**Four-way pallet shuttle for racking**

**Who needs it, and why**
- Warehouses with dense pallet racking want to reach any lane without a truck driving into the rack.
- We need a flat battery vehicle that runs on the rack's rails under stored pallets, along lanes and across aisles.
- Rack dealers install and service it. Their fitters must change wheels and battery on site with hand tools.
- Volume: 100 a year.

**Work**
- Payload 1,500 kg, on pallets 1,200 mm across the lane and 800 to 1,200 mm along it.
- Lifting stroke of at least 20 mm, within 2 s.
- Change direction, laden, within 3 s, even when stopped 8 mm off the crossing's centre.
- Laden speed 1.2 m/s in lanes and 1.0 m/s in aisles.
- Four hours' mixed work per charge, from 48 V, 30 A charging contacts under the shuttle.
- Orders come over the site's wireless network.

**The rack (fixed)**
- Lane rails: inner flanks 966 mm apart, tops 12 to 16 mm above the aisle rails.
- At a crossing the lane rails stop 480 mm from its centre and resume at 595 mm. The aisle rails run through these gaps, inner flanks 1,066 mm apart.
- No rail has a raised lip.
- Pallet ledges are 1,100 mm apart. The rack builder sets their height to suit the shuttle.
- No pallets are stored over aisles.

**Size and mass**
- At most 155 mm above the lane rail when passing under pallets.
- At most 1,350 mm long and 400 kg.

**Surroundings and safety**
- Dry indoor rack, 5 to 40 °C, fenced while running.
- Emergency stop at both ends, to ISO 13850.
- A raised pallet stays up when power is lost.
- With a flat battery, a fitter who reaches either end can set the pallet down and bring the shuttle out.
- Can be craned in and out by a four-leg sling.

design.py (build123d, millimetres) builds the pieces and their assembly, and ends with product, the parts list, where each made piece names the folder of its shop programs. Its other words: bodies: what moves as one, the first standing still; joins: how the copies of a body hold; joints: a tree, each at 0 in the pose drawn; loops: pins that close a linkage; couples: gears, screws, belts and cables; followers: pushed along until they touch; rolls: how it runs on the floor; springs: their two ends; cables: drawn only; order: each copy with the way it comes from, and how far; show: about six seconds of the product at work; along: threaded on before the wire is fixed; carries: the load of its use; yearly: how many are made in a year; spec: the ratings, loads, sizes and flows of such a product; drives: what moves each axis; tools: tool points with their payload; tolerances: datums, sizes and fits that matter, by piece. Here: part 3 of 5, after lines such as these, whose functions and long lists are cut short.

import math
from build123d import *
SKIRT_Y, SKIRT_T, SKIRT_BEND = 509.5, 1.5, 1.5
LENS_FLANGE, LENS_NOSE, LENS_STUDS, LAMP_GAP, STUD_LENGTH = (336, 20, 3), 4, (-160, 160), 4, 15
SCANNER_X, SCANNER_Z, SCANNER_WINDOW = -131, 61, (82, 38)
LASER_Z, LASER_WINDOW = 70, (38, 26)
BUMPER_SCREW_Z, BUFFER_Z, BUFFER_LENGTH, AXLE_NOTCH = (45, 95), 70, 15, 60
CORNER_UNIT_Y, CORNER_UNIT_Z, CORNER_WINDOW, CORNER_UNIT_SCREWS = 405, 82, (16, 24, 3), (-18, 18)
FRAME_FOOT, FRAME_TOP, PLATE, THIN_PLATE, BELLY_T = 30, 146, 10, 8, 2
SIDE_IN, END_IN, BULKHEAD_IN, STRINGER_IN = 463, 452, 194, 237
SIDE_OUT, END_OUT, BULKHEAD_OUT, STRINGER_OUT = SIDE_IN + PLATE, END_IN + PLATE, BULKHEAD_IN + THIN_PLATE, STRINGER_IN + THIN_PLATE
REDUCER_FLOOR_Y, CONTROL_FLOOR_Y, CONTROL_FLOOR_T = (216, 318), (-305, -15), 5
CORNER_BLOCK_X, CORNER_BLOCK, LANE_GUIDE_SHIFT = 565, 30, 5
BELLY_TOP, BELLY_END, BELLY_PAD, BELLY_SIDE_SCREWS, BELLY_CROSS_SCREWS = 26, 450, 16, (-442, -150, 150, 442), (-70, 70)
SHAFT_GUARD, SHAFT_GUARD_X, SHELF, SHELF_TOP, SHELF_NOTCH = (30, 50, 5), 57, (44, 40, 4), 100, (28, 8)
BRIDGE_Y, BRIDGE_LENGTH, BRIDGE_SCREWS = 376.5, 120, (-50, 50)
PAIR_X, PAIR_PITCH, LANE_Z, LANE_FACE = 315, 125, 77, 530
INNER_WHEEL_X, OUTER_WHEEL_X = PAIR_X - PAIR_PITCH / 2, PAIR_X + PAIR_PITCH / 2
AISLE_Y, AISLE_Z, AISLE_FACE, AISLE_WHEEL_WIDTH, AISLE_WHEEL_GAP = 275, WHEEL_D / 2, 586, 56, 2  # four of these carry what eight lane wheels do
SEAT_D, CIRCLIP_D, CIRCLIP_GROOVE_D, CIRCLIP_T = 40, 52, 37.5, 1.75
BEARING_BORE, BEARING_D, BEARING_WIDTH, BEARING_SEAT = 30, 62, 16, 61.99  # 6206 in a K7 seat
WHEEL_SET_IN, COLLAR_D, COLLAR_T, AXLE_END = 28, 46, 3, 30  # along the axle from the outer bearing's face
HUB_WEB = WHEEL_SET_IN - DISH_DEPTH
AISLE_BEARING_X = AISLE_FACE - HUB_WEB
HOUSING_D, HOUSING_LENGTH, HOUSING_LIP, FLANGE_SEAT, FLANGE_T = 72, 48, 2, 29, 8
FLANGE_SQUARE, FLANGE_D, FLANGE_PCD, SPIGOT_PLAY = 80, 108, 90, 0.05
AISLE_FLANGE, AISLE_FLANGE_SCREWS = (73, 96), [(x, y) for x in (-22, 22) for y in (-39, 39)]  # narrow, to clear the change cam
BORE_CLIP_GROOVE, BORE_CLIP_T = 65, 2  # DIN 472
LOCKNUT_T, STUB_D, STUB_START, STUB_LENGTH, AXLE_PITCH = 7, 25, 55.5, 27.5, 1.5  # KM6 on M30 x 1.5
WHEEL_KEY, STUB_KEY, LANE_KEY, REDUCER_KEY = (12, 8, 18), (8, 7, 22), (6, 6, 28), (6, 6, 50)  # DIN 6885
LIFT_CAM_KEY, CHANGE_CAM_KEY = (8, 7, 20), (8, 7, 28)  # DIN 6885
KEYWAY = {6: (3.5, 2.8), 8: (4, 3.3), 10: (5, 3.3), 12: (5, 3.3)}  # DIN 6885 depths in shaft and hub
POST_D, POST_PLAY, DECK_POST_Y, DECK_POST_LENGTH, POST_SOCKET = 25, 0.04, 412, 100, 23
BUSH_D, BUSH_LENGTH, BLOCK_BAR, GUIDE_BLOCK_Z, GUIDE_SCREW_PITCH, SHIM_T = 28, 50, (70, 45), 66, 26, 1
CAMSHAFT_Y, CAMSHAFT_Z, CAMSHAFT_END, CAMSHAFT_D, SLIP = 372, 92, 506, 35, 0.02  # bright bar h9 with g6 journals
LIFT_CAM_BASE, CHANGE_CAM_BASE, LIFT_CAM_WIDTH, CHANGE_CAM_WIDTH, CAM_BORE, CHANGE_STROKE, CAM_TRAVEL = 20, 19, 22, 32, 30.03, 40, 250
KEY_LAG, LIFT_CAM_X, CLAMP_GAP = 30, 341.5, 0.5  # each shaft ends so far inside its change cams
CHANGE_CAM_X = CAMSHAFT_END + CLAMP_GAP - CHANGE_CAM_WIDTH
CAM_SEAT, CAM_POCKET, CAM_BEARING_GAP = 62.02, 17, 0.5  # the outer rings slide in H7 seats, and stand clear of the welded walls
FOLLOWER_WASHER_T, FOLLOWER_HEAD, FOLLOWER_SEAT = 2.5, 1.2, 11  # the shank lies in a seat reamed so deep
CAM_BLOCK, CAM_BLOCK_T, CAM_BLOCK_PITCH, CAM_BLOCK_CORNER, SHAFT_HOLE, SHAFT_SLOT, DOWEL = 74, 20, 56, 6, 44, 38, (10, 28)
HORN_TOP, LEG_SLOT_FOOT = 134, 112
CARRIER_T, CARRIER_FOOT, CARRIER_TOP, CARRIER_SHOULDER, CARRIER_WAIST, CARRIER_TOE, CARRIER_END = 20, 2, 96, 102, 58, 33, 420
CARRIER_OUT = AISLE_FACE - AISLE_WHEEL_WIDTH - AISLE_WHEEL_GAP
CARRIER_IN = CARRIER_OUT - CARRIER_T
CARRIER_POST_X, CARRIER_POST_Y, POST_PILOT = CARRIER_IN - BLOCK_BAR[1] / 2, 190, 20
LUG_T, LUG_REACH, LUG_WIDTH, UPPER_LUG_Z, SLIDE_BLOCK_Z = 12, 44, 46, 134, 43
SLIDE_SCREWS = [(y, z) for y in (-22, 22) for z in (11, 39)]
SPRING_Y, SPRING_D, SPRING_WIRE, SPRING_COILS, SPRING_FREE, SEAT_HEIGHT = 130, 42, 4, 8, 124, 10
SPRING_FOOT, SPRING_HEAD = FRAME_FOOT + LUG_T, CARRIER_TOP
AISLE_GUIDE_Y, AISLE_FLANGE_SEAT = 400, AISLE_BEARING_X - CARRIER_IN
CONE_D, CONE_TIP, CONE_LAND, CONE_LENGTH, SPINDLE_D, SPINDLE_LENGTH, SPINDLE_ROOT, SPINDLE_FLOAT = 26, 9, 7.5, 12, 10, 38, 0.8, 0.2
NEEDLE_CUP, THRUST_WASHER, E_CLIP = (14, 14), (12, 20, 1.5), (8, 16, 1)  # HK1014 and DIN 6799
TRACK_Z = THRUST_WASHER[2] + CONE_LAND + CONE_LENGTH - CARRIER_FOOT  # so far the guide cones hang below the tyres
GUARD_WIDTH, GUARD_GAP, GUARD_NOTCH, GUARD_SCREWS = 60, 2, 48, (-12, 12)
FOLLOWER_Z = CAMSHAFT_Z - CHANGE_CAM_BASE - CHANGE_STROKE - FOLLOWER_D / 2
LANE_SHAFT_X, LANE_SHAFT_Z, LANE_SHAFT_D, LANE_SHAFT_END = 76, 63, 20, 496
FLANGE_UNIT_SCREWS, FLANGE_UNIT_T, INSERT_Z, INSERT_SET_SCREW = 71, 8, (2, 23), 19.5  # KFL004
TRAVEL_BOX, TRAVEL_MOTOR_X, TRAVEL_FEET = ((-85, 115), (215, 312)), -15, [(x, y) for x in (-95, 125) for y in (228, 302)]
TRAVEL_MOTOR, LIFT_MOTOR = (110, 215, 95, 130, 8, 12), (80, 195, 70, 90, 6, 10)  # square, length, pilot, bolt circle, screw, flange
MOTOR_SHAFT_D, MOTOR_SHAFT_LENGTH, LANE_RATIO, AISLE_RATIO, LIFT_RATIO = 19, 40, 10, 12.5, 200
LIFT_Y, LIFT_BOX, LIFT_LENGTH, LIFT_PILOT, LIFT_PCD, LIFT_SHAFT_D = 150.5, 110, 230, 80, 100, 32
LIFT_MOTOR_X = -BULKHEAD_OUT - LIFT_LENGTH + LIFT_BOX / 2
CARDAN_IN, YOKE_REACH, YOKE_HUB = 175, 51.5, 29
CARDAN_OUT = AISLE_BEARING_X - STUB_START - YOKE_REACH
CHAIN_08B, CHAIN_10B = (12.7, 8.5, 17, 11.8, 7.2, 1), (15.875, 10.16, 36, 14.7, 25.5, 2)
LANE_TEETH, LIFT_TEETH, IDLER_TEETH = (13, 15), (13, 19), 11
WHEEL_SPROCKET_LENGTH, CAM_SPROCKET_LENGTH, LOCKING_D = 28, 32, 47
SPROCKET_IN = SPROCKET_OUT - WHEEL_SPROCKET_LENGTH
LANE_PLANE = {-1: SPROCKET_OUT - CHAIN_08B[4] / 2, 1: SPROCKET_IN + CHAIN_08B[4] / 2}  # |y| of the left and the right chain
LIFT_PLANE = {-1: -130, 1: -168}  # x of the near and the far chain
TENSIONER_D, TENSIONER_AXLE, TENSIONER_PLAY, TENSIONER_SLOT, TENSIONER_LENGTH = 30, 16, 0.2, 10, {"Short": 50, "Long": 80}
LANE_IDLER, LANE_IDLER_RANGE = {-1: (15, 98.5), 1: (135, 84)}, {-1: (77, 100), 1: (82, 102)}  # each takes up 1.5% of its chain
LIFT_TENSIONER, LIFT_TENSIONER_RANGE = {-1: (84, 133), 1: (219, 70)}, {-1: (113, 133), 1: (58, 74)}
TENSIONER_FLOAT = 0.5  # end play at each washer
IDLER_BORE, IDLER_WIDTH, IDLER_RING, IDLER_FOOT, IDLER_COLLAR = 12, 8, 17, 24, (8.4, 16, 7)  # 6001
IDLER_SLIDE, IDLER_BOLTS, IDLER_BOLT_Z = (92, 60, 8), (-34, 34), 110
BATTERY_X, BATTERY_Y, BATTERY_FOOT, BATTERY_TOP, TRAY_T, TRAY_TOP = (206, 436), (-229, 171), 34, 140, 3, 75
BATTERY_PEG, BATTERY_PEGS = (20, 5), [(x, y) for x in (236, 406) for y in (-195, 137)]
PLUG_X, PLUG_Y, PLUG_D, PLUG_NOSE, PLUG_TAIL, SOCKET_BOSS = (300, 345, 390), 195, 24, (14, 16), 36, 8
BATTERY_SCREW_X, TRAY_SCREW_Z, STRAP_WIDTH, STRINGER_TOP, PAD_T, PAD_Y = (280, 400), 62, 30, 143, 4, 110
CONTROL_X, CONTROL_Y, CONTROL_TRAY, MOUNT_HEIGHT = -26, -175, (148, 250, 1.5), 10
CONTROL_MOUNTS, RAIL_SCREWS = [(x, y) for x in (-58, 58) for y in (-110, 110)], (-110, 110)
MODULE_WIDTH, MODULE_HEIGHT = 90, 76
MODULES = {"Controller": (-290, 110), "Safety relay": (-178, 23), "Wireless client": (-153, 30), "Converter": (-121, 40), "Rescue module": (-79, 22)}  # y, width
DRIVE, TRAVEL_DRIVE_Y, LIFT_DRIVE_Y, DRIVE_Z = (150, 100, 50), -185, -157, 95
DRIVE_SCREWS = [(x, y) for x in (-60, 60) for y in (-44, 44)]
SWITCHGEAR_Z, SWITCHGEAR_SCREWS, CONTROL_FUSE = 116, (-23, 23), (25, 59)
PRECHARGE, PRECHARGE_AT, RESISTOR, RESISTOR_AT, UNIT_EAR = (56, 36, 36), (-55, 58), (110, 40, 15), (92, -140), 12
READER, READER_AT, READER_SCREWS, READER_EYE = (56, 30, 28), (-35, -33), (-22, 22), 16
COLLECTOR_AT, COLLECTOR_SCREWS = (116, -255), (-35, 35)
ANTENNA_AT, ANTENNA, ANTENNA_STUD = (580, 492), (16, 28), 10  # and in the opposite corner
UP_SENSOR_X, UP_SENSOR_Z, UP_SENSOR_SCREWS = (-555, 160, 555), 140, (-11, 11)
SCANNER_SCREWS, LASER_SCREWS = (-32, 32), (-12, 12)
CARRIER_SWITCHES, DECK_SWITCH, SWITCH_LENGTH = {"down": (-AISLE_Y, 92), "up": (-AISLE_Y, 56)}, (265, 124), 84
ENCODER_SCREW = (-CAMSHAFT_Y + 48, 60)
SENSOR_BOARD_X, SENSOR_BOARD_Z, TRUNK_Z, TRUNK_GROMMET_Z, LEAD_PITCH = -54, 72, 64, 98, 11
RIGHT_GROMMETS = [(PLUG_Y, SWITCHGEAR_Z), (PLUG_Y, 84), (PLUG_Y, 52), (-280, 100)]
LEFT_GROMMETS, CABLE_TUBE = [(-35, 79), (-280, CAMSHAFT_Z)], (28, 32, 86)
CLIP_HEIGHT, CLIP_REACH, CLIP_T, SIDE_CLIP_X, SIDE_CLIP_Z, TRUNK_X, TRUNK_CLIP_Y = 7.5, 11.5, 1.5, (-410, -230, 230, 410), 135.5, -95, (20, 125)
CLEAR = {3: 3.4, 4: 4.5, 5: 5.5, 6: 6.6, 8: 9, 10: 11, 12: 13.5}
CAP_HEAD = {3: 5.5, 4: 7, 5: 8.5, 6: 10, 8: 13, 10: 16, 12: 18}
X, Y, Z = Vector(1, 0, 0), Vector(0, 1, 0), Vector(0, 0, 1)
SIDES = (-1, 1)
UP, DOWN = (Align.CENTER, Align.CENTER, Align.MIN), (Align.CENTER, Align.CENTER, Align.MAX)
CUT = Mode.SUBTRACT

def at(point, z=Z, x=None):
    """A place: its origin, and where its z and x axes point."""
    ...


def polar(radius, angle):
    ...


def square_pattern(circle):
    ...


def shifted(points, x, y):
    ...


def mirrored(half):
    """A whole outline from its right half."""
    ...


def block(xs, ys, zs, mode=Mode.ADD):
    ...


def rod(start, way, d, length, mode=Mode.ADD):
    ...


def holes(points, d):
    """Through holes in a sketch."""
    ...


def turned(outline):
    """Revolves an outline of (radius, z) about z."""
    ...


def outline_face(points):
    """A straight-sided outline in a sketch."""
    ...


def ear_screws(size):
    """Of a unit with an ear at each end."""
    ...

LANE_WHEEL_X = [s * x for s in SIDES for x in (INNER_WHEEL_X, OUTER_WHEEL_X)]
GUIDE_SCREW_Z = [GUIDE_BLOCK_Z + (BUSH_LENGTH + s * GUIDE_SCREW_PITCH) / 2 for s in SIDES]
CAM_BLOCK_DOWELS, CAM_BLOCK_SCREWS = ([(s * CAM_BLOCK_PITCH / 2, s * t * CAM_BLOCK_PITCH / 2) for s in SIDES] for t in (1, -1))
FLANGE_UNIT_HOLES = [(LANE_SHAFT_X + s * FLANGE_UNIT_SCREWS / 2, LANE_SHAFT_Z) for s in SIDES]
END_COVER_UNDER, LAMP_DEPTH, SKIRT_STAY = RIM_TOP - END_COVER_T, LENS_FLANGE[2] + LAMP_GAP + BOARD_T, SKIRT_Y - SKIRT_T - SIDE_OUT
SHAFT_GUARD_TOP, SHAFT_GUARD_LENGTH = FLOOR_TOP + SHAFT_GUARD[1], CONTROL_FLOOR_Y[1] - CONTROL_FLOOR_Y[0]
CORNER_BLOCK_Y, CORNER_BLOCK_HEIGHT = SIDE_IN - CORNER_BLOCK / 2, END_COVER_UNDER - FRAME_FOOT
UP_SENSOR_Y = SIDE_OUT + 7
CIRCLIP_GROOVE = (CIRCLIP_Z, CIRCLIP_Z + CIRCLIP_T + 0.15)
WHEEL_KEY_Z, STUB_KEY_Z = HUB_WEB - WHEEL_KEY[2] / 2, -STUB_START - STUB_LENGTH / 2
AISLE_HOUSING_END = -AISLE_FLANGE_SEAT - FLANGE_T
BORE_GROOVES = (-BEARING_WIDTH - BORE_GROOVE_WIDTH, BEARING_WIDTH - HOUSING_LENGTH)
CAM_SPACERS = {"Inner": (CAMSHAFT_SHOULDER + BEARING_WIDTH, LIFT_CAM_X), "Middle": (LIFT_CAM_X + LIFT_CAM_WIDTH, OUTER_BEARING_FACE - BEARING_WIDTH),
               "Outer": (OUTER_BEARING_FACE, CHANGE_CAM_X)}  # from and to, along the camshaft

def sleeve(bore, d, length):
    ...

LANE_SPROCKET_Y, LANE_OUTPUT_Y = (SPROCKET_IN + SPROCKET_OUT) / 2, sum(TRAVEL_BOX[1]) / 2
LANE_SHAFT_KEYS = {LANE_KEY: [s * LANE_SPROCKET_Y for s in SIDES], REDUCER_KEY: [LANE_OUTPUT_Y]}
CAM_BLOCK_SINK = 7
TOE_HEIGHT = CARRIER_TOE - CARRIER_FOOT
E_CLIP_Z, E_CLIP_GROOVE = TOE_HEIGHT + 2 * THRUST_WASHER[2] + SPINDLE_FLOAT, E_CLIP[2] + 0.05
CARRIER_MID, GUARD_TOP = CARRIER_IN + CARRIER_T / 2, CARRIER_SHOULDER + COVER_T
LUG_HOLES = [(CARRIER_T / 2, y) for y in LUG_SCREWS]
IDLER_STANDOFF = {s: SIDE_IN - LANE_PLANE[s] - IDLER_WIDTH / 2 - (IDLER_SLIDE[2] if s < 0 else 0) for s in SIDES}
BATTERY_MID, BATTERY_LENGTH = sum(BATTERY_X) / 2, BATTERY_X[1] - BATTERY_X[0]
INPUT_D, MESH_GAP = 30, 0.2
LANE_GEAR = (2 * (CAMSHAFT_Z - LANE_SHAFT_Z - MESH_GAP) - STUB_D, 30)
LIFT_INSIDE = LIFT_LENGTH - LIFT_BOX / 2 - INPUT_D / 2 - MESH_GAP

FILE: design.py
TRAVEL_INPUT_LENGTH, LIFT_INPUT_LENGTH = AISLE_Y - STUB_D / 2 - MESH_GAP - TRAVEL_BOX[1][0], LIFT_BOX / 2 + 10
TRAVEL_FOOT, FOOT_T, AISLE_SHAFT_END = FRAME_FOOT + THIN_PLATE, 12, CARDAN_IN - YOKE_REACH + YOKE_HUB - 1

def motor_face(centre, size, length):
    """Pilot, input bore and tapped holes of a reducer whose motor lies toward -y."""
    rod(centre, Y, size[2], 3.5, CUT)
    rod(centre, Y, INPUT_D + 0.2, length + 0.1, CUT)
    rod(Vector(centre) + Y * 9.95, Y, INPUT_D + 6.2, 12.1, CUT)
    for u, v in square_pattern(size[3]):
        rod(Vector(centre) + Vector(u, 0, v), Y, size[4], 16, CUT)


def make_reducer_input(length):
    """The keyed hub that takes the motor's shaft; z = 0 is the motor's flange."""
    with BuildPart() as hub:
        rod((0, 0, 4), Z, INPUT_D, length - 4)
        rod((0, 0, 10), Z, INPUT_D + 6, 12)
        rod((0, 0, 0), Z, MOTOR_SHAFT_D, MOTOR_SHAFT_LENGTH + 1, CUT)
        block((0, MOTOR_SHAFT_D / 2 + KEYWAY[6][1]), (-3, 3), (0, MOTOR_SHAFT_LENGTH + 1), CUT)
    return hub.part


def make_travel_reducer():
    xs, ys = TRAVEL_BOX
    with BuildPart() as case:
        block(xs, ys, (TRAVEL_FOOT, FRAME_TOP))
        fillet(case.edges().filter_by(Axis.Y).group_by(Axis.Z)[-1], 8)
        block((xs[0] - 18, xs[1] + 18), (ys[0] + 2, ys[1]), (TRAVEL_FOOT, TRAVEL_FOOT + FOOT_T))
        for s, x in zip(SIDES, xs):
            rod((x, AISLE_Y, CAMSHAFT_Z), s * X, 38, CARDAN_IN - YOKE_REACH - 1 - abs(x))
        for x, y in TRAVEL_FEET:
            rod((x, y, TRAVEL_FOOT), Z, CLEAR[8], FOOT_T, CUT)
        rod((-CARDAN_IN, AISLE_Y, CAMSHAFT_Z), X, STUB_D + 0.1, 2 * CARDAN_IN, CUT)
        rod((LANE_SHAFT_X, ys[0], LANE_SHAFT_Z), Y, INPUT_D + 0.1, ys[1] - ys[0], CUT)
        rod((LANE_SHAFT_X, AISLE_Y - LANE_GEAR[1] / 2 - 0.05, LANE_SHAFT_Z), Y, LANE_GEAR[0] + 0.4, LANE_GEAR[1] + 0.1, CUT)
        motor_face((TRAVEL_MOTOR_X, ys[0], CAMSHAFT_Z), TRAVEL_MOTOR, TRAVEL_INPUT_LENGTH)
    return case.part


def make_aisle_output():
    with BuildPart() as shaft:
        Cylinder(STUB_D / 2, 2 * AISLE_SHAFT_END)
        for s in SIDES:
            block((0, STUB_D / 2 + 3), (-STUB_KEY[0] / 2, STUB_KEY[0] / 2), (s * (AISLE_SHAFT_END - 24), s * (AISLE_SHAFT_END - 2)))
    return shaft.part


def make_lane_output():
    length = TRAVEL_BOX[1][1] - TRAVEL_BOX[1][0] + 6
    with BuildPart() as shaft:
        Cylinder(INPUT_D / 2, length)
        rod((0, 0, AISLE_Y - LANE_OUTPUT_Y - LANE_GEAR[1] / 2), Z, *LANE_GEAR)
        Cylinder(LANE_SHAFT_D / 2, length, mode=CUT)
        block((0, LANE_SHAFT_D / 2 + KEYWAY[REDUCER_KEY[0]][1]), (-REDUCER_KEY[0] / 2, REDUCER_KEY[0] / 2), (-length, length), CUT)
    return shaft.part


LIFT_SHOULDER, LIFT_SHAFT_END = (LIFT_PLANE[s] - s * CHAIN_10B[4] / 2 + BULKHEAD_OUT for s in (1, -1))


def make_lift_reducer():
    """x = 0 is its flange; the output points to +x and the motor lies toward -y."""
    half = LIFT_BOX / 2
    with BuildPart() as case:
        block((-25, 0), (-half, half), (-half, half))
        block((-LIFT_LENGTH, LIFT_BOX - LIFT_LENGTH), (-half, half), (-half, half))
        chamfer(case.edges().filter_by(Axis.X), 8)
        rod((0, 0, 0), -X, LIFT_BOX - 4, LIFT_LENGTH - LIFT_BOX)
        rod((0, 0, 0), X, LIFT_PILOT - 0.04, THIN_PLATE - 1)
        rod((THIN_PLATE, 0, 0), -X, 40.1, LIFT_INSIDE + THIN_PLATE + 0.15, CUT)
        for u, v in square_pattern(LIFT_PCD):
            rod((0, u, v), -X, 10, 18, CUT)
        motor_face((half - LIFT_LENGTH, -half, 0), LIFT_MOTOR, LIFT_INPUT_LENGTH)
    return case.part


def make_lift_output():
    with BuildPart() as shaft:
        rod((0, 0, -LIFT_INSIDE), Z, 40, LIFT_INSIDE + LIFT_SHOULDER)
        rod((0, 0, 0), Z, LIFT_SHAFT_D, LIFT_SHAFT_END - 0.5)
        block((0, LIFT_SHAFT_D / 2 + 3), (-5, 5), (LIFT_SHOULDER + 3, LIFT_SHAFT_END - 3))
        rod((0, 0, LIFT_SHAFT_END), -Z, 12, 28, CUT)
    return shaft.part


YOKE_SET_SCREW = YOKE_HUB / 2 - YOKE_REACH


def fork():
    """The two ears of a cardan joint whose pins lie along x, and their root toward -z."""
    with BuildSketch(Plane.YZ.offset(13), Plane.YZ.offset(-19)) as ears:
        Circle(10)
        Rectangle(20, 24, align=(Align.CENTER, Align.MAX))
        Circle(5.04, mode=CUT)
    extrude(ears.sketch, amount=6)
    rod((0, 0, -YOKE_REACH), Z, 40, YOKE_HUB)


def make_cardan_yoke():
    with BuildPart() as yoke:
        fork()
        rod((0, 0, -YOKE_REACH), Z, STUB_D, YOKE_HUB, CUT)
        block((0, STUB_D / 2 + KEYWAY[8][1]), (-4, 4), (-YOKE_REACH, YOKE_HUB - YOKE_REACH), CUT)
        rod((0, 0, YOKE_SET_SCREW), -X, 6, 25, CUT)
    return yoke.part


def make_cardan_cross():
    with BuildPart() as cross:
        Box(17, 17, 13)
        for way in (X, Y):
            rod(way * -19, way, 10, 38)
            rod(way * -12.9, way, 12, 25.8)
    return cross.part


def make_cardan_tube():
    with BuildPart() as tube:
        fork()
        rod((0, 0, -YOKE_REACH), -Z, 32, 130)
        with BuildSketch(Plane.XY.offset(-YOKE_REACH - 130)):
            RegularPolygon(10.04, 6, major_radius=False)
        extrude(amount=100, mode=CUT)
    return tube.part


def make_cardan_spline():
    with BuildPart() as spline:
        fork()
        with BuildSketch(Plane.XY.offset(-YOKE_REACH)):
            RegularPolygon(10, 6, major_radius=False)
        extrude(amount=-135)
    return spline.part


SOCKETS = [at((x, BATTERY_Y[1] + SOCKET_BOSS, z), Y, -X) for x, (_, z) in zip(PLUG_X, RIGHT_GROMMETS)]


def make_battery():
    """13 x 12 cells of size 21700 under their protection board. Its pegs stand in the tray's holes.
    The sockets step down away from the bulkhead, so that a hand reaches each from above."""
    with BuildPart() as pack:
        block(BATTERY_X, BATTERY_Y, (BATTERY_FOOT, BATTERY_TOP))
        fillet(pack.edges().filter_by(Axis.Z), 8)
        for x, y in BATTERY_PEGS:
            rod((x, y, BATTERY_FOOT), -Z, *BATTERY_PEG)
        for socket in SOCKETS:
            rod(socket.position, -Y, PLUG_D, SOCKET_BOSS)
            rod(socket.position, -Y, *PLUG_NOSE, CUT)
        for y in (BATTERY_Y[0] + 40, BATTERY_Y[1] - 40):
            block((BATTERY_MID - 20, BATTERY_MID + 50), (y - 20, y + 20), (BATTERY_TOP - 22, BATTERY_TOP), CUT)
            rod((BATTERY_MID - 20, y, BATTERY_TOP - 6), X, 10, 70)  # handles
    return pack.part


def make_battery_plug():
    """z = 0 is the socket's face; the cable leaves along x."""
    axis = PLUG_Y - BATTERY_Y[1] - SOCKET_BOSS
    with BuildPart() as plug:
        rod((0, 0, 0), -Z, PLUG_NOSE[0] + 0.04, PLUG_NOSE[1] - 1)
        rod((0, 0, 0), Z, PLUG_D, axis + PLUG_D / 2)
        rod((0, 0, axis), X, PLUG_D - 6, PLUG_TAIL)
    return plug.part


def make_eared_unit(size):
    length, width, height = size
    with BuildPart() as unit:
        with BuildSketch():
            RectangleRounded(length + 2 * UNIT_EAR, width, 3)
            holes(ear_screws(size), CLEAR[4])
        extrude(amount=4)
        Box(*size, align=UP)
    return unit.part


def make_servo_drive():
    w, h, depth = DRIVE
    with BuildPart() as drive:
        with BuildSketch():
            RectangleRounded(w, h, 3)
            holes(DRIVE_SCREWS, CLEAR[4])
        extrude(amount=4)
        block((-w / 2, w / 2), (12 - h / 2, h / 2 - 12), (0, depth - 8))
        with Locations((0, 0, depth - 8)):
            with GridLocations(28, 38, 5, 2):
                Box(22, 26, 8, align=UP)  # keyed sockets
    return drive.part


def switchgear(d, height):
    """A unit on a two-screw foot, with a power terminal toward each side."""
    with BuildPart() as unit:
        with BuildSketch():
            RectangleRounded(40, 56, 4)
            holes([(0, y) for y in SWITCHGEAR_SCREWS], CLEAR[4])
        extrude(amount=4)
        Cylinder(d / 2, height, align=UP)
        rod((-22, 0, 34), X, 14, 44)
    return unit.part


def make_contactor():
    return switchgear(37, 52)


def make_fuse():
    with BuildPart() as holder:
        add(switchgear(20, 40))
        block((-18, 18), (-13, 13), (4, 46))
    return holder.part


def make_isolator():
    with BuildPart() as switch:
        add(switchgear(36, 46))
        block((-4, 4), (-16, 16), (46, 60))
    return switch.part


def make_top_hat_rail():
    """EN 60715, 35 x 7.5."""
    with BuildPart() as rail:
        with BuildSketch(Plane.YZ):
            outline_face(mirrored([(13.5, 0), (13.5, 6.5), (17.5, 6.5), (17.5, 7.5), (12.5, 7.5), (12.5, 1)]))
        extrude(amount=CONTROL_TRAY[1] / 2 - 5, both=True)
        for x in RAIL_SCREWS:
            rod((x, 0, 0), Z, CLEAR[4], 1, CUT)
    return rail.part


def make_module(name):
    """A unit that clips onto the rail; z = 0 is the rail's top."""
    width, half = MODULES[name][1], MODULE_WIDTH / 2
    with BuildPart() as module:
        with BuildSketch(Plane.YZ):
            outline_face(mirrored([(17.6, 0), (17.6, -1.1), (16.9, -1.1), (17.6, -3), (half, -3), (half, MODULE_HEIGHT - 12), (half - 16, MODULE_HEIGHT - 12), (half - 16, MODULE_HEIGHT)]))
        extrude(amount=width, dir=X)
    return module.part


def make_rubber_mount():
    with BuildPart() as mount:
        Cylinder(7.5, MOUNT_HEIGHT, align=UP)
        rod((0, 0, 0), -Z, 4, CONTROL_FLOOR_T - 0.5)
        rod((0, 0, MOUNT_HEIGHT), -Z, 4, 6, CUT)
    return mount.part


def make_buffer():
    with BuildPart() as buffer:
        turned([(0, -16), (3, -16), (3, 0), (10, 0), (10, BUFFER_LENGTH - 1), (9, BUFFER_LENGTH), (0, BUFFER_LENGTH)])
    return buffer.part


def make_battery_pad():
    """Drawn free; the strap squeezes it by a quarter."""
    with BuildPart() as pad:
        Box(STRAP_WIDTH, STRAP_WIDTH, PAD_T, align=DOWN)
    return pad.part


def make_cable_clip(bore):
    """z = 0 is the face that it is screwed to; the cables run along x."""
    with BuildPart() as clip:
        block((-6, 6), (-4.3, CLIP_REACH), (0, CLIP_T))
        rod((-6, CLIP_REACH, CLIP_HEIGHT), X, 2 * CLIP_HEIGHT - 0.2, 12)
        rod((-6, CLIP_REACH, CLIP_HEIGHT), X, bore, 12, CUT)
        rod((0, 0, 0), Z, CLEAR[4], CLIP_T, CUT)
    return clip.part


def make_tube_bush():
    bore, d = CABLE_TUBE[0] / 2, CABLE_TUBE[1] / 2
    with BuildPart() as bush:
        turned([(bore - 2, -8), (bore + 0.2, -8), (bore + 0.2, 0), (d, 0), (d, 2), (bore - 2, 2)])
    return bush.part


def make_grommet(hole, t):
    r, bore, lip = hole / 2, hole / 2 - 2, hole * 0.59
    with BuildPart() as grommet:
        turned([(bore, -2), (lip, -2), (lip, 0), (r, 0), (r, t), (lip, t), (lip, t + 2), (bore, t + 2)])
    return grommet.part


def sensor(size, screws, m, sink, lens):
    """A sensor on two sunk screws; z = 0 is its back."""
    with BuildPart() as case:
        with BuildSketch():
            RectangleRounded(*size[:2], 2)
            holes([(x, 0) for x in screws], CLEAR[m])
        extrude(amount=size[2])
        for x in screws:
            rod((x, 0, size[2]), -Z, CAP_HEAD[m] + 0.6, sink, CUT)
        if lens:
            block((-lens[0] / 2, lens[0] / 2), (-lens[1] / 2, lens[1] / 2), (size[2] - 1, size[2]), CUT)
    return case.part


def make_scanner():
    with BuildPart() as scanner:
        add(sensor((SCANNER_WINDOW[0] - 4, SCANNER_WINDOW[1] - 2, 26), SCANNER_SCREWS, 4, 4, (48, 24)))
        block((-20, 0), (0, 32), (8, 22))  # socket
    return scanner.part


def make_aisle_laser():
    with BuildPart() as laser:
        add(sensor((LASER_WINDOW[0] - 2, LASER_WINDOW[1] - 2, 26), LASER_SCREWS, 4, 4, (12, 16)))
        block((-6, 6), (0, 23), (8, 22))  # socket
    return laser.part


def make_lane_laser():
    """It looks along -z, through the bumper."""
    with BuildPart() as laser:
        add(sensor((48, 34, 23), CORNER_UNIT_SCREWS, 4, 2, None))
        block((-7, 7), (-11, 11), (-3, 0))
        rod((0, 17, 15), Y, 10, 6)
    return laser.part


def make_aisle_reader():
    """It looks along -z, through the control floor and the belly plate, at a code on the track at each lane."""
    with BuildPart() as reader:
        add(sensor(READER, READER_SCREWS, 4, 4, None))
        rod((0, 0, 0), -Z, READER_EYE, CONTROL_FLOOR_T)
    return reader.part


def make_up_sensor():
    with BuildPart() as eye:
        add(sensor((32, 19, 12), UP_SENSOR_SCREWS, 3, 3, None))
        rod((0, 9, UP_SENSOR_Y - SIDE_OUT), Y, 6, 2)
    return eye.part


def make_inductive_switch():
    """M12 x 1; z = 0 is its sensing face."""
    with BuildPart() as switch:
        rod((0, 0, 0), -Z, 12, SWITCH_LENGTH)
    return switch.part


UNIT_BODY_R, UNIT_DEPTH = 10.5, 38


def panel_unit(head):
    """For a 22 hole; z = 0 is the panel's face."""
    with BuildPart() as unit:
        turned([(0, -UNIT_DEPTH), (UNIT_BODY_R, -UNIT_DEPTH), (UNIT_BODY_R, -12), (11, -12), (11, 0), (14, 0), *head])
    return unit.part


def make_stop_button():
    return panel_unit([(14, 8), (19, 10), (19, 18), (14, 22), (0, 23)])


def make_reset_button():
    return panel_unit([(14, 10), (11, 10), (11, 9), (0, 9)])


def make_key_switch():
    """Its key is drawn out before the shuttle runs."""
    with BuildPart() as switch:
        add(panel_unit([(14, 8), (10, 10), (10, 18), (0, 18)]))
        block((-4, 4), (-1, 1), (8, 18), CUT)
    return switch.part


def make_service_socket():
    return panel_unit([(14, 4), (12, 4), (12, 16), (0, 16)])


def make_encoder():
    """Round the camshaft, with a torque arm; z = 0 is the bulkhead."""
    arm = (ENCODER_SCREW[0] + CAMSHAFT_Y, ENCODER_SCREW[1] - CAMSHAFT_Z)
    with BuildPart() as case:
        with BuildSketch():
            SlotCenterPoint((arm[0] * 0.75, arm[1] * 0.75), arm, 14)
            holes([arm], CLEAR[4])
        extrude(amount=-3)
        rod((0, 0, -2), -Z, 70, 28)
        rod((0, 0, 0), -Z, CAMSHAFT_D + 10.2, 30, CUT)
        rod((30, 0, -18), X, 12, 12)
    return case.part


def make_encoder_hub():
    with BuildPart() as hub:
        add(Pos(0, 0, -38) * sleeve(CAMSHAFT_D, CAMSHAFT_D + 10, 36))
        rod((0, 0, -34), -X, 5, 25, CUT)
    return hub.part


def make_collector():
    """Two charging shoes that reach down through the floor and the belly plate."""
    foot = BELLY_TOP - BELLY_T - FRAME_FOOT - CONTROL_FLOOR_T
    with BuildPart() as collector:
        with BuildSketch():
            RectangleRounded(44, 84, 4)
            holes([(0, y) for y in COLLECTOR_SCREWS], CLEAR[4])
        extrude(amount=4)
        block((-19, 19), (-25, 25), (foot, 26))
        for s in SIDES:
            block((-15, 15), (s * 5, s * 21), (foot - 3, 0))
    return collector.part


def make_antenna():
    """It stands on a corner skirt's ledge and looks through the plastic end cover, along the lane and along the aisle. z = 0 is the ledge."""
    d, height = ANTENNA
    with BuildPart() as antenna:
        turned([(0, -ANTENNA_STUD), (6, -ANTENNA_STUD), (6, 0), (d / 2, 0), (d / 2, height), (0, height)])
        fillet(antenna.edges().group_by(Axis.Z)[-1], 4)
    return antenna.part


# ======== Where every copy sits, what it moves with, and the order of assembly

places, bodies, screw_pieces = {}, {"frame": []}, {}
joins, joints, couples, followers, loops, springs, order = [], [], [], [], [], [], []
END, SIDE = {-1: "left", 1: "right"}, {-1: "near", 1: "far"}
SCREW_NAMES = {"ISO4762": "Cap screw", "ISO7380": "Button screw", "ISO10642": "Countersunk screw", "ISO4026": "Set screw", "ISO4017": "Hexagon bolt"}
CAP, BUTTON, SUNK, SET, BOLT = SCREW_NAMES


def put(piece, place, body="frame"):
    places.setdefault(piece, []).append(place)
    bodies.setdefault(body, []).append(name := f"{piece}-{len(places[piece])}")
    return name


def numbers(vector):
    return [round(v, 5) + 0.0 for v in Vector(vector)]


def in_assembly(point):
    """A point whose height is given from the aisle rail's top."""
    return numbers(Vector(point) + Z * TRACK_Z)


def step(steps, copies, way=None, travel=0, **more):
    steps.append({"put": [copies] if isinstance(copies, str) else list(copies), **({"from": numbers(way), "travel": travel} if way else {}), **more})
    return copies


def group(steps, name, built, way, travel):
    steps.append({"group": name, "steps": built})
    step(steps, "@" + name, way, travel)


def out_of(place):
    return Plane(place).z_dir


def fit(steps, piece, place, way, travel, body="frame"):
    return step(steps, put(piece, place, body), way, travel)


def screws(steps, standard, d, length, seats, body="frame", sunk=0):
    """Screws at seats whose z points out of the work, sunk so deep below what surrounds them."""
    piece = f"{SCREW_NAMES[standard]} M{d}x{length}"
    screw_pieces[piece] = (standard, d, length)
    return step(steps, [put(piece, seat, body) for seat in seats], out_of(seats[0]), length + sunk + 2)


def on(place, points, z):
    return [place * Pos(x, y, z) for x, y in points]


def hinge(name, parent, point, axis, **more):
    joints.append({"name": name, "type": "hinge", "on": parent, "moves": name, "at": in_assembly(point), "axis": numbers(axis), **more})
    return name


def slide(name, parent, point, axis, **more):
    joints.append({"name": name, "type": "slide", "on": parent, "moves": name, "at": in_assembly(point), "axis": numbers(axis), **more})
    return name


def feather_key(steps, key, shaft, d, z, body):
    seat = shaft * at((d / 2 - KEYWAY[key[0]][0], 0, z), X, Z)
    return fit(steps, f"Key {key[0]}x{key[1]}x{key[2]}", seat, out_of(seat), key[1] + 3, body)


def end_washer(steps, seat, body):
    washer = fit(steps, "End washer", seat, out_of(seat), 10, body)
    screws(steps, BUTTON, 10, 20, [seat * Pos(0, 0, 3)], body)
    return washer


def bearing(place, inner_body, outer_body):
    return [put("Bearing inner ring", place, inner_body), put("Bearing outer ring", place, outer_body)]


def stud_roller(steps, kind, seat, parent, name):
    """A roller on a threaded stud, on a hinge of its own."""
    hinge(name, parent, seat.position, out_of(seat))
    return step(steps, [put(f"{kind} stud", seat, parent), put(f"{kind} roller", seat, name)], out_of(seat), 26)[1]


def cam_follower(steps, seat, parent, name):
    fit(steps, "Washer M12", seat, out_of(seat), 10, parent)
    return stud_roller(steps, "Follower", seat * Pos(0, 0, FOLLOWER_WASHER_T), parent, name)


def cable_clips(seats, piece="Cable clip", length=8):
    step(order, [put(piece, seat) for seat in seats], out_of(seats[0]), 20)
    screws(order, BUTTON, 4, length, [seat * Pos(0, 0, CLIP_T) for seat in seats], sunk=2 * CLIP_HEIGHT)


def axle_unit(steps, name, parent, centre, out, key_way, driven):
    """An axle in its housing, built on the bench and screwed into a plate; its wheel follows later."""
    fixed, turning, built, aisle = at(centre, out), at(centre, out, key_way), [], abs(out.X)
    hinge(name, parent, centre, X if aisle else Y)
    step(built, housing := put("Aisle housing" if aisle else "Axle housing", fixed, parent))
    outer = step(built, bearing(fixed * Pos(0, 0, -BEARING_WIDTH), name, parent), -out, 70)
    clips = [fit(built, "Bore circlip", fixed * Pos(0, 0, z), -out, 55, parent) for z in (-BEARING_WIDTH - BORE_CLIP_T, BORE_GROOVES[1])]
    axle = fit(built, "Drive axle" if driven else "Idler axle", turning, out, 100, name)
    fit(built, "Axle spacer", turning * Pos(0, 0, BEARING_WIDTH - HOUSING_LENGTH), -out, 80, name)
    inner = step(built, bearing(fixed * Pos(0, 0, -HOUSING_LENGTH), name, parent), -out, 60)
    fit(built, "Locknut", turning * at((0, 0, -HOUSING_LENGTH), -Z), -out, 50, name)
    if driven:
        feather_key(built, WHEEL_KEY, turning, SEAT_D, WHEEL_KEY_Z, name)
        feather_key(built, STUB_KEY, turning, STUB_D, STUB_KEY_Z, name)
    # The rings are light press fits, on their journals and in a K7 seat; the nut, lip and circlips hold them along the axle
    joins.extend([*([clip, housing, "snap"] for clip in clips), [outer[1], housing, "press"], [inner[1], housing, "press"], [outer[0], axle, "press"], [inner[0], axle, "press"]])
    group(steps, name + " axle", built, -out if aisle else out, 120)
    seats = on(fixed * Rot(180, 0, 0), AISLE_FLANGE_SCREWS, -AISLE_HOUSING_END) if aisle else on(fixed, square_pattern(FLANGE_PCD), FLANGE_T - FLANGE_SEAT)
    screws(steps, CAP, 8, 20, seats, parent)
    return name, turning, axle


def wheel(steps, hub_piece, tyre_piece, name, turning, axle):
    built, out = [], out_of(turning)
    step(built, body := put(hub_piece, turning, name))
    step(built, tread := put(tyre_piece, turning, name), in_place="poured")
    group(steps, name + " rim", built, out, 70)
    fit(steps, "Hub cover", turning * Pos(0, 0, HUB_WEB), out, 20, name)
    clip = fit(steps, "Wheel circlip", turning * Pos(0, 0, CIRCLIP_GROOVE[0]), out, 20, name)
    joins.extend([[tread, body, "overmould"], [body, axle, "press"], [clip, axle, "snap"]])
    return [name, tread]


def chain_tensioner(name, which, seat, plate):
    """A roller and its spacer between two washers, threaded onto their bolt and screwed into a T-nut behind the plate."""
    length, out, built = TENSIONER_LENGTH[which], out_of(seat), []
    screws(built, BOLT, 8, length + 20, [seat * Pos(0, 0, length + 4)])  # a spanner reaches it beside the camshaft
    fit(built, "Tensioner washer", seat * Pos(0, 0, length + 2), -out, length + 22)
    fit(built, f"{which} tensioner spacer", seat * Pos(0, 0, 2), -out, length + 20)
    fit(built, f"{which} tensioner", seat * Pos(0, 0, 2 + TENSIONER_FLOAT), -out, length + 20, hinge(name, "frame", seat.position, out))
    fit(built, "Tensioner washer", seat, -out, 20)
    fit(order, "T-nut", seat * at((0, 0, -plate), -Z), -out, 10)
    group(order, name + " unit", built, out, 20)


def lane_idler(s, t):
    """The long chain's idler stands on a slide, as the aisle laser lies behind it; the short chain's is clamped in a slot by a T-nut."""
    (x, z), inward, (u, v), built = LANE_IDLER[s], -t * Y, polar(1, IDLER_ANGLE[s]), []
    wall, name = at((x, t * SIDE_IN, z), inward, t * X), f"{SIDE[t]} {END[s]} lane idler"
    foot = wall * Pos(0, 0, IDLER_SLIDE[2] if s < 0 else 0)
    seat = foot * Pos(0, 0, IDLER_STANDOFF[s])
    hinge(name, "frame", seat.position, Y)
    step(built, put("Short idler post" if s < 0 else "Long idler post", foot))
    _, toothed = step(built, [put("Idler ring", seat), put("Idler sprocket", at(seat.position, inward, (u, 0, v)), name)], inward, 20)
    fit(built, "Idler collar", seat * Pos(0, 0, IDLER_WIDTH), inward, 10)
    if s < 0:
        fit(built, "Idler slide", wall, -inward, 20)
    screws(built, BOLT, 8, 30 if s < 0 else 65, [seat * Pos(0, 0, IDLER_WIDTH + IDLER_COLLAR[2])])
    if s < 0:
        group(order, name + " unit", built, Z, 100)
        washers = on(wall, [(u, IDLER_BOLT_Z - z) for u in IDLER_BOLTS], IDLER_SLIDE[2])
        step(order, [put("Tensioner washer", washer) for washer in washers], Z, 60)
        screws(order, BOLT, 8, 20, [washer * Pos(0, 0, 2) for washer in washers])
    else:
        fit(order, "T-nut", at((x, t * SIDE_OUT, z), -inward, Z), -inward, 10)
        group(order, name + " unit", built, inward, 20)
    return name, toothed


def guide_cone(steps, foot, carrier, web, name):
    """A cone on a hinge of its own, in two needle cups and between two thrust washers; foot lies on the carrier's lower edge."""
    head, t = Pos(foot - Z * THRUST_WASHER[2]), THRUST_WASHER[2]
    hinge(name, carrier, foot, Z)
    for z, way in ((0, -Z), (TOE_HEIGHT - NEEDLE_CUP[1], Z)):
        joins.append([fit(steps, "Needle cup", Pos(foot + Z * z), way, 20, carrier), web, "press"])
    fit(steps, "Thrust washer", head, -Z, 10, carrier)
    cone = fit(steps, "Guide cone", head, -Z, SPINDLE_LENGTH + 2, name)
    fit(steps, "Thrust washer", head * Pos(0, 0, t + TOE_HEIGHT), Z, 10, carrier)
    joins.append([fit(steps, "E-clip", head * Pos(0, 0, E_CLIP_Z), X, 20, name), cone, "snap"])


def status_light(steps, piece, lamp, panel, t):
    """A lens and its board on two studs, behind a panel that is t thick; lamp's z points out through the panel."""
    behind, out, studs = lamp * Rot(180, 0, 0), out_of(lamp), [(x, 0) for x in LENS_STUDS]
    joins.extend([stud, panel, "press"] for stud in step(steps, [put("Stud", p) for p in on(behind, studs, -t)], out, 20))
    fit(steps, piece, lamp, -out, 30)
    step(steps, [put("Lamp spacer", p) for p in on(behind, studs, LENS_FLANGE[2])], -out, 20)
    fit(steps, "Light board", lamp * Pos(0, 0, -LAMP_DEPTH), -out, 30)
    step(steps, [put("Nut M3", p) for p in on(behind, studs, LAMP_DEPTH)], -out, 20)


def cam_spacer_on(steps, which, axis, s, body):
    start = CAM_SPACERS[which][0]
    fit(steps, f"{which} cam spacer", axis * at((0, 0, s * start), s * Z), s * X, CAMSHAFT_END - start + 10, body)


def weld(piece, *others):
    joins.extend([piece, other, "weld"] for other in others)  # MAG fillets


def facing(s):
    """For pieces drawn on the far side: half a turn for the near one."""
    return Rot(0, 0, 90 - 90 * s)


def at_end(s, z=0):
    """For pieces whose y points out of an end."""
    return at((0, 0, z), Z, -s * Y)


def on_side(s, x, z, off=0):
    return at((x, s * (SIDE_OUT + off), z), s * Y, -s * X)


def upright_along(y):
    return at((0, y, 0), -Y, X)


def upright_across(x):
    return at((x, 0, 0), X, Y)


# ---- Frame
SHELF_SEATS = {t: at((SENSOR_BOARD_X, t * SIDE_IN, SHELF_TOP - SHELF[2]), Z, t * X) for t in SIDES}
bulkheads = {-1: step(order, put("Left bulkhead", upright_across(-BULKHEAD_OUT)))}
cable_tubes = step(order, [put("Cable tube", at((-BULKHEAD_IN, y, z), X)) for y, z in LEFT_GROMMETS], X, 20)
weld(bulkheads[-1], *cable_tubes)
floors = [fit(order, piece, Pos(0, 0, FRAME_FOOT), X, 50) for piece in ("Reducer floor", "Control floor")]
bulkheads[1] = fit(order, "Right bulkhead", upright_across(BULKHEAD_IN), X, 50)
end_walls, lower_lugs = {}, {}
weld(*floors)
weld(floors[1], fit(order, "Shaft guard", at((SHAFT_GUARD_X, CONTROL_FLOOR_Y[0], SHAFT_GUARD_TOP), Y, X), Z, 80))
for floor in floors:
    weld(floor, *bulkheads.values())
for s in SIDES:
    stringers = step(order, [put("Stringer", at((0, t * (STRINGER_IN + THIN_PLATE / 2) + s * THIN_PLATE / 2, 0), -s * Y, s * X)) for t in SIDES], s * X, 50)
    end_walls[s] = fit(order, "End wall", upright_across(s * (END_IN + PLATE / 2) - PLATE / 2), s * X, 50)
    lower_lugs[s] = fit(order, "Lower lug", at((s * END_OUT, 0, FRAME_FOOT), Z, s * X), s * X, 50)
    upper_lugs = step(order, [put("Upper lug", at((s * END_OUT, t * CARRIER_POST_Y, UPPER_LUG_Z), Z, s * X)) for t in SIDES], s * X, 50)
    # The lugs are welded all round; their fillets have legs of LUG_FILLET, and stop for 30 beside each spring
    weld(end_walls[s], *stringers, lower_lugs[s], *upper_lugs)
    weld(bulkheads[s], *stringers)
for t in SIDES:
    side_plate = fit(order, "Side plate", upright_along(t * (SIDE_IN + PLATE / 2) + PLATE / 2), t * Y, 50)
    corners = step(order, [put("Corner block", at((s * CORNER_BLOCK_X, t * CORNER_BLOCK_Y, FRAME_FOOT), Z, s * (X if s == t else Y))) for s in SIDES], Z, 130)
    weld(side_plate, *end_walls.values(), *bulkheads.values(), *corners, fit(order, "Trunk shelf", SHELF_SEATS[t], Z, 80))

# ---- Lift gear motor and tensioners
lift_box, lift_face, built = Pos(-BULKHEAD_OUT, LIFT_Y, CAMSHAFT_Z), at((LIFT_MOTOR_X, LIFT_Y - LIFT_BOX / 2, CAMSHAFT_Z), Y), []
lift_axis = lift_box * at((0, 0, 0), X)
hinge("lift output", "frame", lift_axis.position, X)
hinge("lift rotor", "frame", lift_face.position, Y)
step(built, [put("Lift reducer", lift_box), put("Lift reducer output", lift_axis, "lift output"), put("Lift reducer input", lift_face, "lift rotor")])
step(built, [put("Lift motor stator", lift_face), put("Lift motor rotor", lift_face, "lift rotor")], -Y, 60)
screws(built, CAP, 6, 20, on(lift_face * Rot(180, 0, 0), square_pattern(LIFT_MOTOR[3]), LIFT_MOTOR[5]))
order.append({"group": "lift gear motor", "steps": built})
step(order, "@lift gear motor", path=[[-THIN_PLATE - 1, 0, 0], [0, 0, 150]])
screws(order, BUTTON, 10, 20, on(lift_axis, square_pattern(LIFT_PCD), THIN_PLATE))
lift_pinions = {t: fit(order, "Lift pinion", lift_axis * at((0, 0, z), t * Z), X, 80, "lift output") for t, z in ((1, LIFT_SHOULDER), (-1, LIFT_SHAFT_END))}
fit(order, "Pinion washer", lift_axis * Pos(0, 0, LIFT_SHAFT_END), X, 10, "lift output")
screws(order, CAP, 12, 25, [lift_axis * Pos(0, 0, LIFT_SHAFT_END + 4)], "lift output")
for t in SIDES:
    chain_tensioner(f"{SIDE[t]} lift tensioner", "Long" if t < 0 else "Short", at((-BULKHEAD_IN, *LIFT_TENSIONER[t]), X, Z), THIN_PLATE)

IDLER_ANGLE = {-1: 22, 1: 3}
lane_idlers = {(s, t): lane_idler(s, t) for t in SIDES for s in SIDES}

# ---- Travel gear motor and lane cross shaft
travel_face, aisle_axis, built = at((TRAVEL_MOTOR_X, TRAVEL_BOX[1][0], CAMSHAFT_Z), Y), at((0, AISLE_Y, CAMSHAFT_Z), X, -Z), []
lane_axis = at((LANE_SHAFT_X, 0, LANE_SHAFT_Z), Y, -Z)
hinge("aisle travel", "frame", aisle_axis.position, X)
hinge("lane travel", "frame", lane_axis.position, Y)
hinge("travel rotor", "frame", travel_face.position, Y)
step(built, [put("Travel reducer", Location()), put("Aisle output", aisle_axis, "aisle travel"),
             put("Lane output", lane_axis * Pos(0, 0, LANE_OUTPUT_Y), "lane travel"), put("Travel reducer input", travel_face, "travel rotor")])
step(built, [put("Travel motor stator", travel_face), put("Travel motor rotor", travel_face, "travel rotor")], -Y, 60)
screws(built, CAP, 8, 25, on(travel_face * Rot(180, 0, 0), square_pattern(TRAVEL_MOTOR[3]), TRAVEL_MOTOR[5]))
group(order, "travel gear motor", built, Z, 150)
screws(order, CAP, 8, 20, on(Location(), TRAVEL_FEET, TRAVEL_FOOT + FOOT_T))
double_sprockets = {t: fit(order, "Double sprocket", lane_axis * at((0, 0, t * SPROCKET_IN), t * Z), Z, 130, "lane travel") for t in SIDES}
step(built := [], put("Lane shaft", lane_axis, "lane travel"))
for key, centres in LANE_SHAFT_KEYS.items():
    for y in centres:
        feather_key(built, key, lane_axis, LANE_SHAFT_D, y, "lane travel")
group(order, "lane cross shaft", built, -Y, 1020)
for t in SIDES:
    seat = on_side(t, LANE_SHAFT_X, LANE_SHAFT_Z)
    step(order, [put("Flange bearing", seat), put("Flange bearing insert", at(seat.position, t * Y, Z), "lane travel")], t * Y, 40)
    screws(order, CAP, 8, 16, [on_side(t, x, z, FLANGE_UNIT_T) for x, z in FLANGE_UNIT_HOLES])
    screws(order, SET, 5, 5, [Pos(LANE_SHAFT_X, t * (SIDE_OUT + INSERT_SET_SCREW), LANE_SHAFT_Z + LANE_SHAFT_D / 2 + 5)], "lane travel")
    screws(order, SET, 6, 8, [Pos(LANE_SHAFT_X, t * LANE_SPROCKET_Y, LANE_SHAFT_Z + LANE_SHAFT_D / 2 + 8)], "lane travel")
couples += [{"follows": "travel rotor", "drive": "aisle travel", "ratio": AISLE_RATIO, "between": ["Travel reducer input-1", "Aisle output-1"], "unit": True},
            {"follows": "lane travel", "drive": "aisle travel", "ratio": AISLE_RATIO / LANE_RATIO, "between": ["Lane output-1", "Aisle output-1"], "unit": True}]

# ---- Guide blocks, lane axles and their chains
KEY_ANGLE = dict(zip(LANE_WHEEL_X, (123, 180, 224, 195)))
lane_axles, guide_blocks = [], []
for t in SIDES:
    for s in SIDES:
        seat, built = at((s * PAIR_X, t * DECK_POST_Y, GUIDE_BLOCK_Z), Z, t * Y), []
        guide_blocks.append(step(built, put("Guide block", seat)))
        joins.append([fit(built, "Bush", seat, Z, 60), guide_blocks[-1], "press"])
        group(order, f"{SIDE[t]} {END[s]} guide", built, Z, 100)
        fit(order, "Guide shim", on_side(t, s * PAIR_X, 0, -PLATE - SHIM_T), Z, 100)
        fit(order, "Arch liner", on_side(t, s * PAIR_X, 0), t * Y, 30)
        screws(order, CAP, 10, 30, [on_side(t, s * PAIR_X, z, SKIRT_T) for z in GUIDE_SCREW_Z])
        for x, which in ((s * INNER_WHEEL_X, "inner"), (s * OUTER_WHEEL_X, "outer")):
            u, v = polar(1, KEY_ANGLE[x])
            lane_axles.append(axle_unit(order, f"{SIDE[t]} {END[s]} {which} wheel", "frame", (x, t * (LANE_FACE - WHEEL_SET_IN), LANE_Z), t * Y, Vector(u, 0, v), which == "inner"))
        name, turning, _ = lane_axles[-2]
        teeth_first = at((0, 0, -STUB_START), -Z) if s < 0 else at((0, 0, -STUB_START - WHEEL_SPROCKET_LENGTH), Z)
        driven = fit(order, "Wheel sprocket", turning * teeth_first, -t * Y, 32, name)
        end_washer(order, turning * at((0, 0, -STUB_START - WHEEL_SPROCKET_LENGTH), -Z), name)
        belt = step(order, put("Long lane chain" if s < 0 else "Short lane chain", upright_along(t * LANE_PLANE[s])), in_place="threaded")  # closed by a connecting link
        couples.append({"follows": name, "drive": "lane travel", "ratio": LANE_TEETH[0] / LANE_TEETH[1], "between": [driven, double_sprockets[t]], "belt": belt})
        name, toothed = lane_idlers[s, t]
        couples.append({"follows": name, "drive": "lane travel", "ratio": s * LANE_TEETH[0] / IDLER_TEETH, "between": [toothed, double_sprockets[t]], "belt": belt, "crossed": s < 0})

# ---- Camshafts: built on the bench, lowered into their slots
CAM_POSE = CAM_TRAVEL - KEY_LAG
LANE_SPROCKETS = [((LANE_SHAFT_X, LANE_SHAFT_Z), LANE_TEETH[0], 270), *(((s * INNER_WHEEL_X, LANE_Z), LANE_TEETH[1], KEY_ANGLE[s * INNER_WHEEL_X]) for s in SIDES)]
LIFT_SPROCKETS = [((LIFT_Y, CAMSHAFT_Z), LIFT_TEETH[0], 0), *(((t * CAMSHAFT_Y, CAMSHAFT_Z), LIFT_TEETH[1], CAM_POSE) for t in SIDES)]
CAM_JOINT = {-1: "cams", 1: "far camshaft"}
lift_cams, change_cams = {}, {}
for t in SIDES:
    axis, name, built, seats = at((0, t * CAMSHAFT_Y, CAMSHAFT_Z), X, (0, *polar(1, CAM_POSE))), CAM_JOINT[t], [], []
    hinge(name, "frame", axis.position, X, **({"range": [-CAM_TRAVEL, 0]} if t < 0 else {}))
    step(built, shaft := put("Camshaft", axis, name))
    seat = axis * Pos(0, 0, LIFT_PLANE[t] - CHAIN_10B[4] / 2)
    locking = fit(built, "Locking assembly", seat, -X, 460, name)
    driven = fit(built, "Cam sprocket", seat, -X, 420, name)
    joins += [[locking, shaft, "clamp"], [locking, driven, "clamp"]]
    if t < 0:
        seat = at((BULKHEAD_IN, t * CAMSHAFT_Y, CAMSHAFT_Z), X)
        step(built, [put("Cam encoder", seat), put("Cam encoder hub", seat, name)], X, 400)
        screws(built, SET, 5, 5, [seat * at((-CAMSHAFT_D / 2 - 5, 0, -34), -X)], name)
    for s in SIDES:
        for wall, way, cams, piece, x, width, key in ((BULKHEAD_OUT, s * X, lift_cams, "Lift cam", LIFT_CAM_X, LIFT_CAM_WIDTH, LIFT_CAM_KEY),
                                                      (END_IN, -s * X, change_cams, "Change cam", CHANGE_CAM_X, CHANGE_CAM_WIDTH, CHANGE_CAM_KEY)):
            seat = at((s * wall, t * CAMSHAFT_Y, CAMSHAFT_Z), way, Y if way.X > 0 else Z)
            step(pair := [], housing := put("Cam block", seat))
            seats.append((seat, housing, end_walls[s] if wall == END_IN else bulkheads[s]))
            step(pair, bearing(seat * Pos(0, 0, CAM_BEARING_GAP), name, "frame"), -way, 30)
            group(built, f"{housing} with bearing", pair, s * X, CAMSHAFT_END - wall + 30)
            cam_spacer_on(built, "Outer" if wall == END_IN else "Inner", axis, s, name)
            feather_key(built, key, axis, BEARING_BORE, s * (x + width / 2), name)
            cams[s, t] = fit(built, piece, axis * Pos(0, 0, s * (x + width / 2) - width / 2), s * X, CAMSHAFT_END - x + 10, name)
            if wall == BULKHEAD_OUT:
                cam_spacer_on(built, "Middle", axis, s, name)
        end_washer(built, at((s * (CAMSHAFT_END + CLAMP_GAP), t * CAMSHAFT_Y, CAMSHAFT_Z), s * X), name)
    group(order, f"{SIDE[t]} camshaft unit", built, Z, 150)
    for seat, housing, wall in seats:
        lower, upper = step(order, [put("Dowel", p) for p in on(seat, CAM_BLOCK_DOWELS, CAM_BLOCK_T - DOWEL[1])], out_of(seat), DOWEL[1] + 2)
        joins += [[lower, housing, "press"], [lower, wall, "press"], [upper, wall, "press"]]  # m6 in H7, driven in with retaining compound
        screws(order, CAP, 6, 20, on(seat, CAM_BLOCK_SCREWS, CAM_BLOCK_T - CAM_BLOCK_SINK), sunk=CAM_BLOCK_SINK)
    bridges = [Pos(s * (END_IN + PLATE / 2), t * BRIDGE_Y, HORN_TOP) for s in SIDES]
    step(order, [put("Slot bridge", seat) for seat in bridges], Z, 30)
    screws(order, BUTTON, 5, 20, [p for seat in bridges for p in on(seat, [(0, y) for y in BRIDGE_SCREWS], FRAME_TOP - HORN_TOP)])
    belt = step(order, put("Long lift chain" if t < 0 else "Short lift chain", upright_across(LIFT_PLANE[t])), in_place="threaded")
    couples.append({"follows": "lift output", "drive": name, "ratio": LIFT_TEETH[1] / LIFT_TEETH[0], "between": [lift_pinions[t], driven], "belt": belt} if t < 0 else
                   {"follows": name, "drive": "lift output", "ratio": LIFT_TEETH[0] / LIFT_TEETH[1], "between": [driven, lift_pinions[t]], "belt": belt})
couples.append({"follows": "lift rotor", "drive": "lift output", "ratio": LIFT_RATIO, "between": ["Lift reducer input-1", "Lift reducer output-1"], "unit": True})
screws(order, CAP, 4, 10, [at((BULKHEAD_IN - 3, *ENCODER_SCREW), -X)])

# ---- Cardan shafts and carriers
aisle_wheels = []
# One switch sees the top of an aisle housing's flange while the carrier is down; the other sees its foot over the last 5 mm of the way up
SWITCH_FACE = AISLE_BEARING_X + AISLE_HOUSING_END - 2
for s in SIDES:
    for point in CARRIER_SWITCHES.values():
        fit(order, "Inductive switch", at((s * SWITCH_FACE, *point), s * X), -s * X, 60)
        fit(order, "Nut M12x1", at((s * END_IN, *point), -s * X), -s * X, 42)
        fit(order, "Nut M12x1", at((s * END_OUT, *point), s * X), s * X, 50)
    carrier = slide(f"{END[s]} wheel change", "frame", (s * CARRIER_POST_X, 0, AISLE_Z), Z, range=[0, CHANGE_STROKE])
    plate, built, aisle_axles = at((s * CARRIER_IN, 0, 0), s * X, s * Y), [], []
    step(built, web := put("Carrier plate", plate, carrier))
    for t in SIDES:
        seat, block_steps = at((s * CARRIER_POST_X, t * CARRIER_POST_Y, SLIDE_BLOCK_Z), Z, s * X), []
        step(block_steps, slider := put("Slide block", seat, carrier))
        joins.append([fit(block_steps, "Bush", seat, Z, 60, carrier), slider, "press"])
        group(built, f"{SIDE[t]} {END[s]} slide", block_steps, -s * X, 50)
        screws(built, CAP, 8, 35, on(plate, shifted(SLIDE_SCREWS, s * t * CARRIER_POST_Y, SLIDE_BLOCK_Z), CARRIER_T), carrier)
        follower = stud_roller(built, "Change follower", at((s * CARRIER_IN, t * CAMSHAFT_Y, FOLLOWER_Z), -s * X), carrier, f"{SIDE[t]} {END[s]} change follower")
        followers.append({"joint": carrier, "between": [follower, change_cams[s, t]], "toward": 1})
        guide_cone(built, Vector(s * CARRIER_MID, t * AISLE_GUIDE_Y, CARRIER_FOOT), carrier, web, f"{SIDE[t]} {END[s]} aisle guide")
        aisle_axles.append(axle_unit(built, f"{SIDE[t]} {END[s]} aisle wheel", carrier, (s * AISLE_BEARING_X, t * AISLE_Y, AISLE_Z), s * X, -Z, t > 0))
    aisle_wheels += [wheel(built, "Aisle hub", "Aisle tyre", *axle) for axle in aisle_axles]
    fit(built, "Cardan guard", seat := Pos(0, AISLE_Y, 0) * at_end(s), Z, 60, carrier)
    screws(built, BUTTON, 4, 8, on(seat, [(x, CARRIER_MID) for x in GUARD_SCREWS], GUARD_TOP), carrier)

    inner, outer = Vector(s * CARDAN_IN, AISLE_Y, CAMSHAFT_Z), Vector(s * CARDAN_OUT, AISLE_Y, AISLE_Z)
    along, driven = (outer - inner).normalized(), aisle_axles[1][0]
    first = hinge(f"{END[s]} inner cross", "aisle travel", inner, Z)
    tube = hinge(f"{END[s]} cardan tube", first, inner, Y)
    spline = slide(f"{END[s]} cardan spline", tube, inner, along)
    second = hinge(f"{END[s]} outer cross", spline, outer, Y)
    loops += [{"between": [second, driven], "at": in_assembly(outer + Z * 16 * t), "axis": numbers(Z)} for t in SIDES]  # the cross's pins in the yoke's ears
    yokes = {"aisle travel": at(inner, s * X, -Z), driven: at(outer, -s * X, -Z)}
    step(order, [*(put("Cardan yoke", seat, body) for body, seat in yokes.items()), *(put("Cardan cross", seat, body) for body, seat in zip((first, second), yokes.values())),
                 put("Cardan tube", at(inner, -along, Y), tube), put("Cardan spline", at(outer, along, Y), spline)], s * X, 400)
    for t in SIDES:
        joins.append([fit(order, "Spring seat", Pos(s * CARRIER_POST_X, t * SPRING_Y, SPRING_FOOT), Z, 20), lower_lugs[s], "press"])
    group(order, f"{END[s]} carrier", built, s * X, 140)
    for body, seat in yokes.items():
        screws(order, SET, 6, 8, [seat * at((-STUB_D / 2 - 8, 0, YOKE_SET_SCREW), -X)], body)
    for t in SIDES:
        fit(order, "Carrier post", Pos(s * CARRIER_POST_X, t * CARRIER_POST_Y, FRAME_FOOT), Z, 130)
        end_washer(order, at((s * CARRIER_POST_X, t * CARRIER_POST_Y, FRAME_FOOT), -Z), "frame")
    for t in SIDES:
        foot, head = (Vector(s * CARRIER_POST_X, t * SPRING_Y, z) for z in (SPRING_FOOT, SPRING_HEAD))
        springs.append({"copy": fit(order, "Return spring", Pos(foot), Z, 100), "from": ["frame", in_assembly(foot)], "to": [carrier, in_assembly(head)]})
        step(built := [], lug := put("Spring lug", seat := at((s * CARRIER_OUT, t * SPRING_Y, SPRING_HEAD), Z, -s * X), carrier))
        joins.append([fit(built, "Spring seat", at(head, -Z), -Z, 20, carrier), lug, "press"])
        group(order, f"{lug} with seat", built, Z, 100)
        screws(order, SUNK, 6, 20, on(seat, LUG_HOLES, LUG_T), carrier)

# ---- Lane wheels and guide rollers
for axle in lane_axles:
    wheel(order, "Wheel hub", "Tyre", *axle)
for t in SIDES:
    for s in SIDES:
        stud_roller(order, "Guide", at((s * (CORNER_BLOCK_X - LANE_GUIDE_SHIFT), t * (CORNER_BLOCK_Y + LANE_GUIDE_SHIFT), FRAME_FOOT), -Z), "frame", f"{SIDE[t]} {END[s]} lane guide")

# ---- Grommets, power, controls and battery
for s, points in ((-1, LEFT_GROMMETS), (1, RIGHT_GROMMETS)):
    for grommet in step(order, [put("Grommet", at((s * BULKHEAD_IN, y, z), s * X)) for y, z in points], -X, 14):
        joins.append([grommet, bulkheads[s], "snap"])
for tube, (y, z) in zip(cable_tubes, LEFT_GROMMETS):
    joins.append([fit(order, "Tube bush", at((CABLE_TUBE[2] - BULKHEAD_IN, y, z), X), X, 10), tube, "press"])
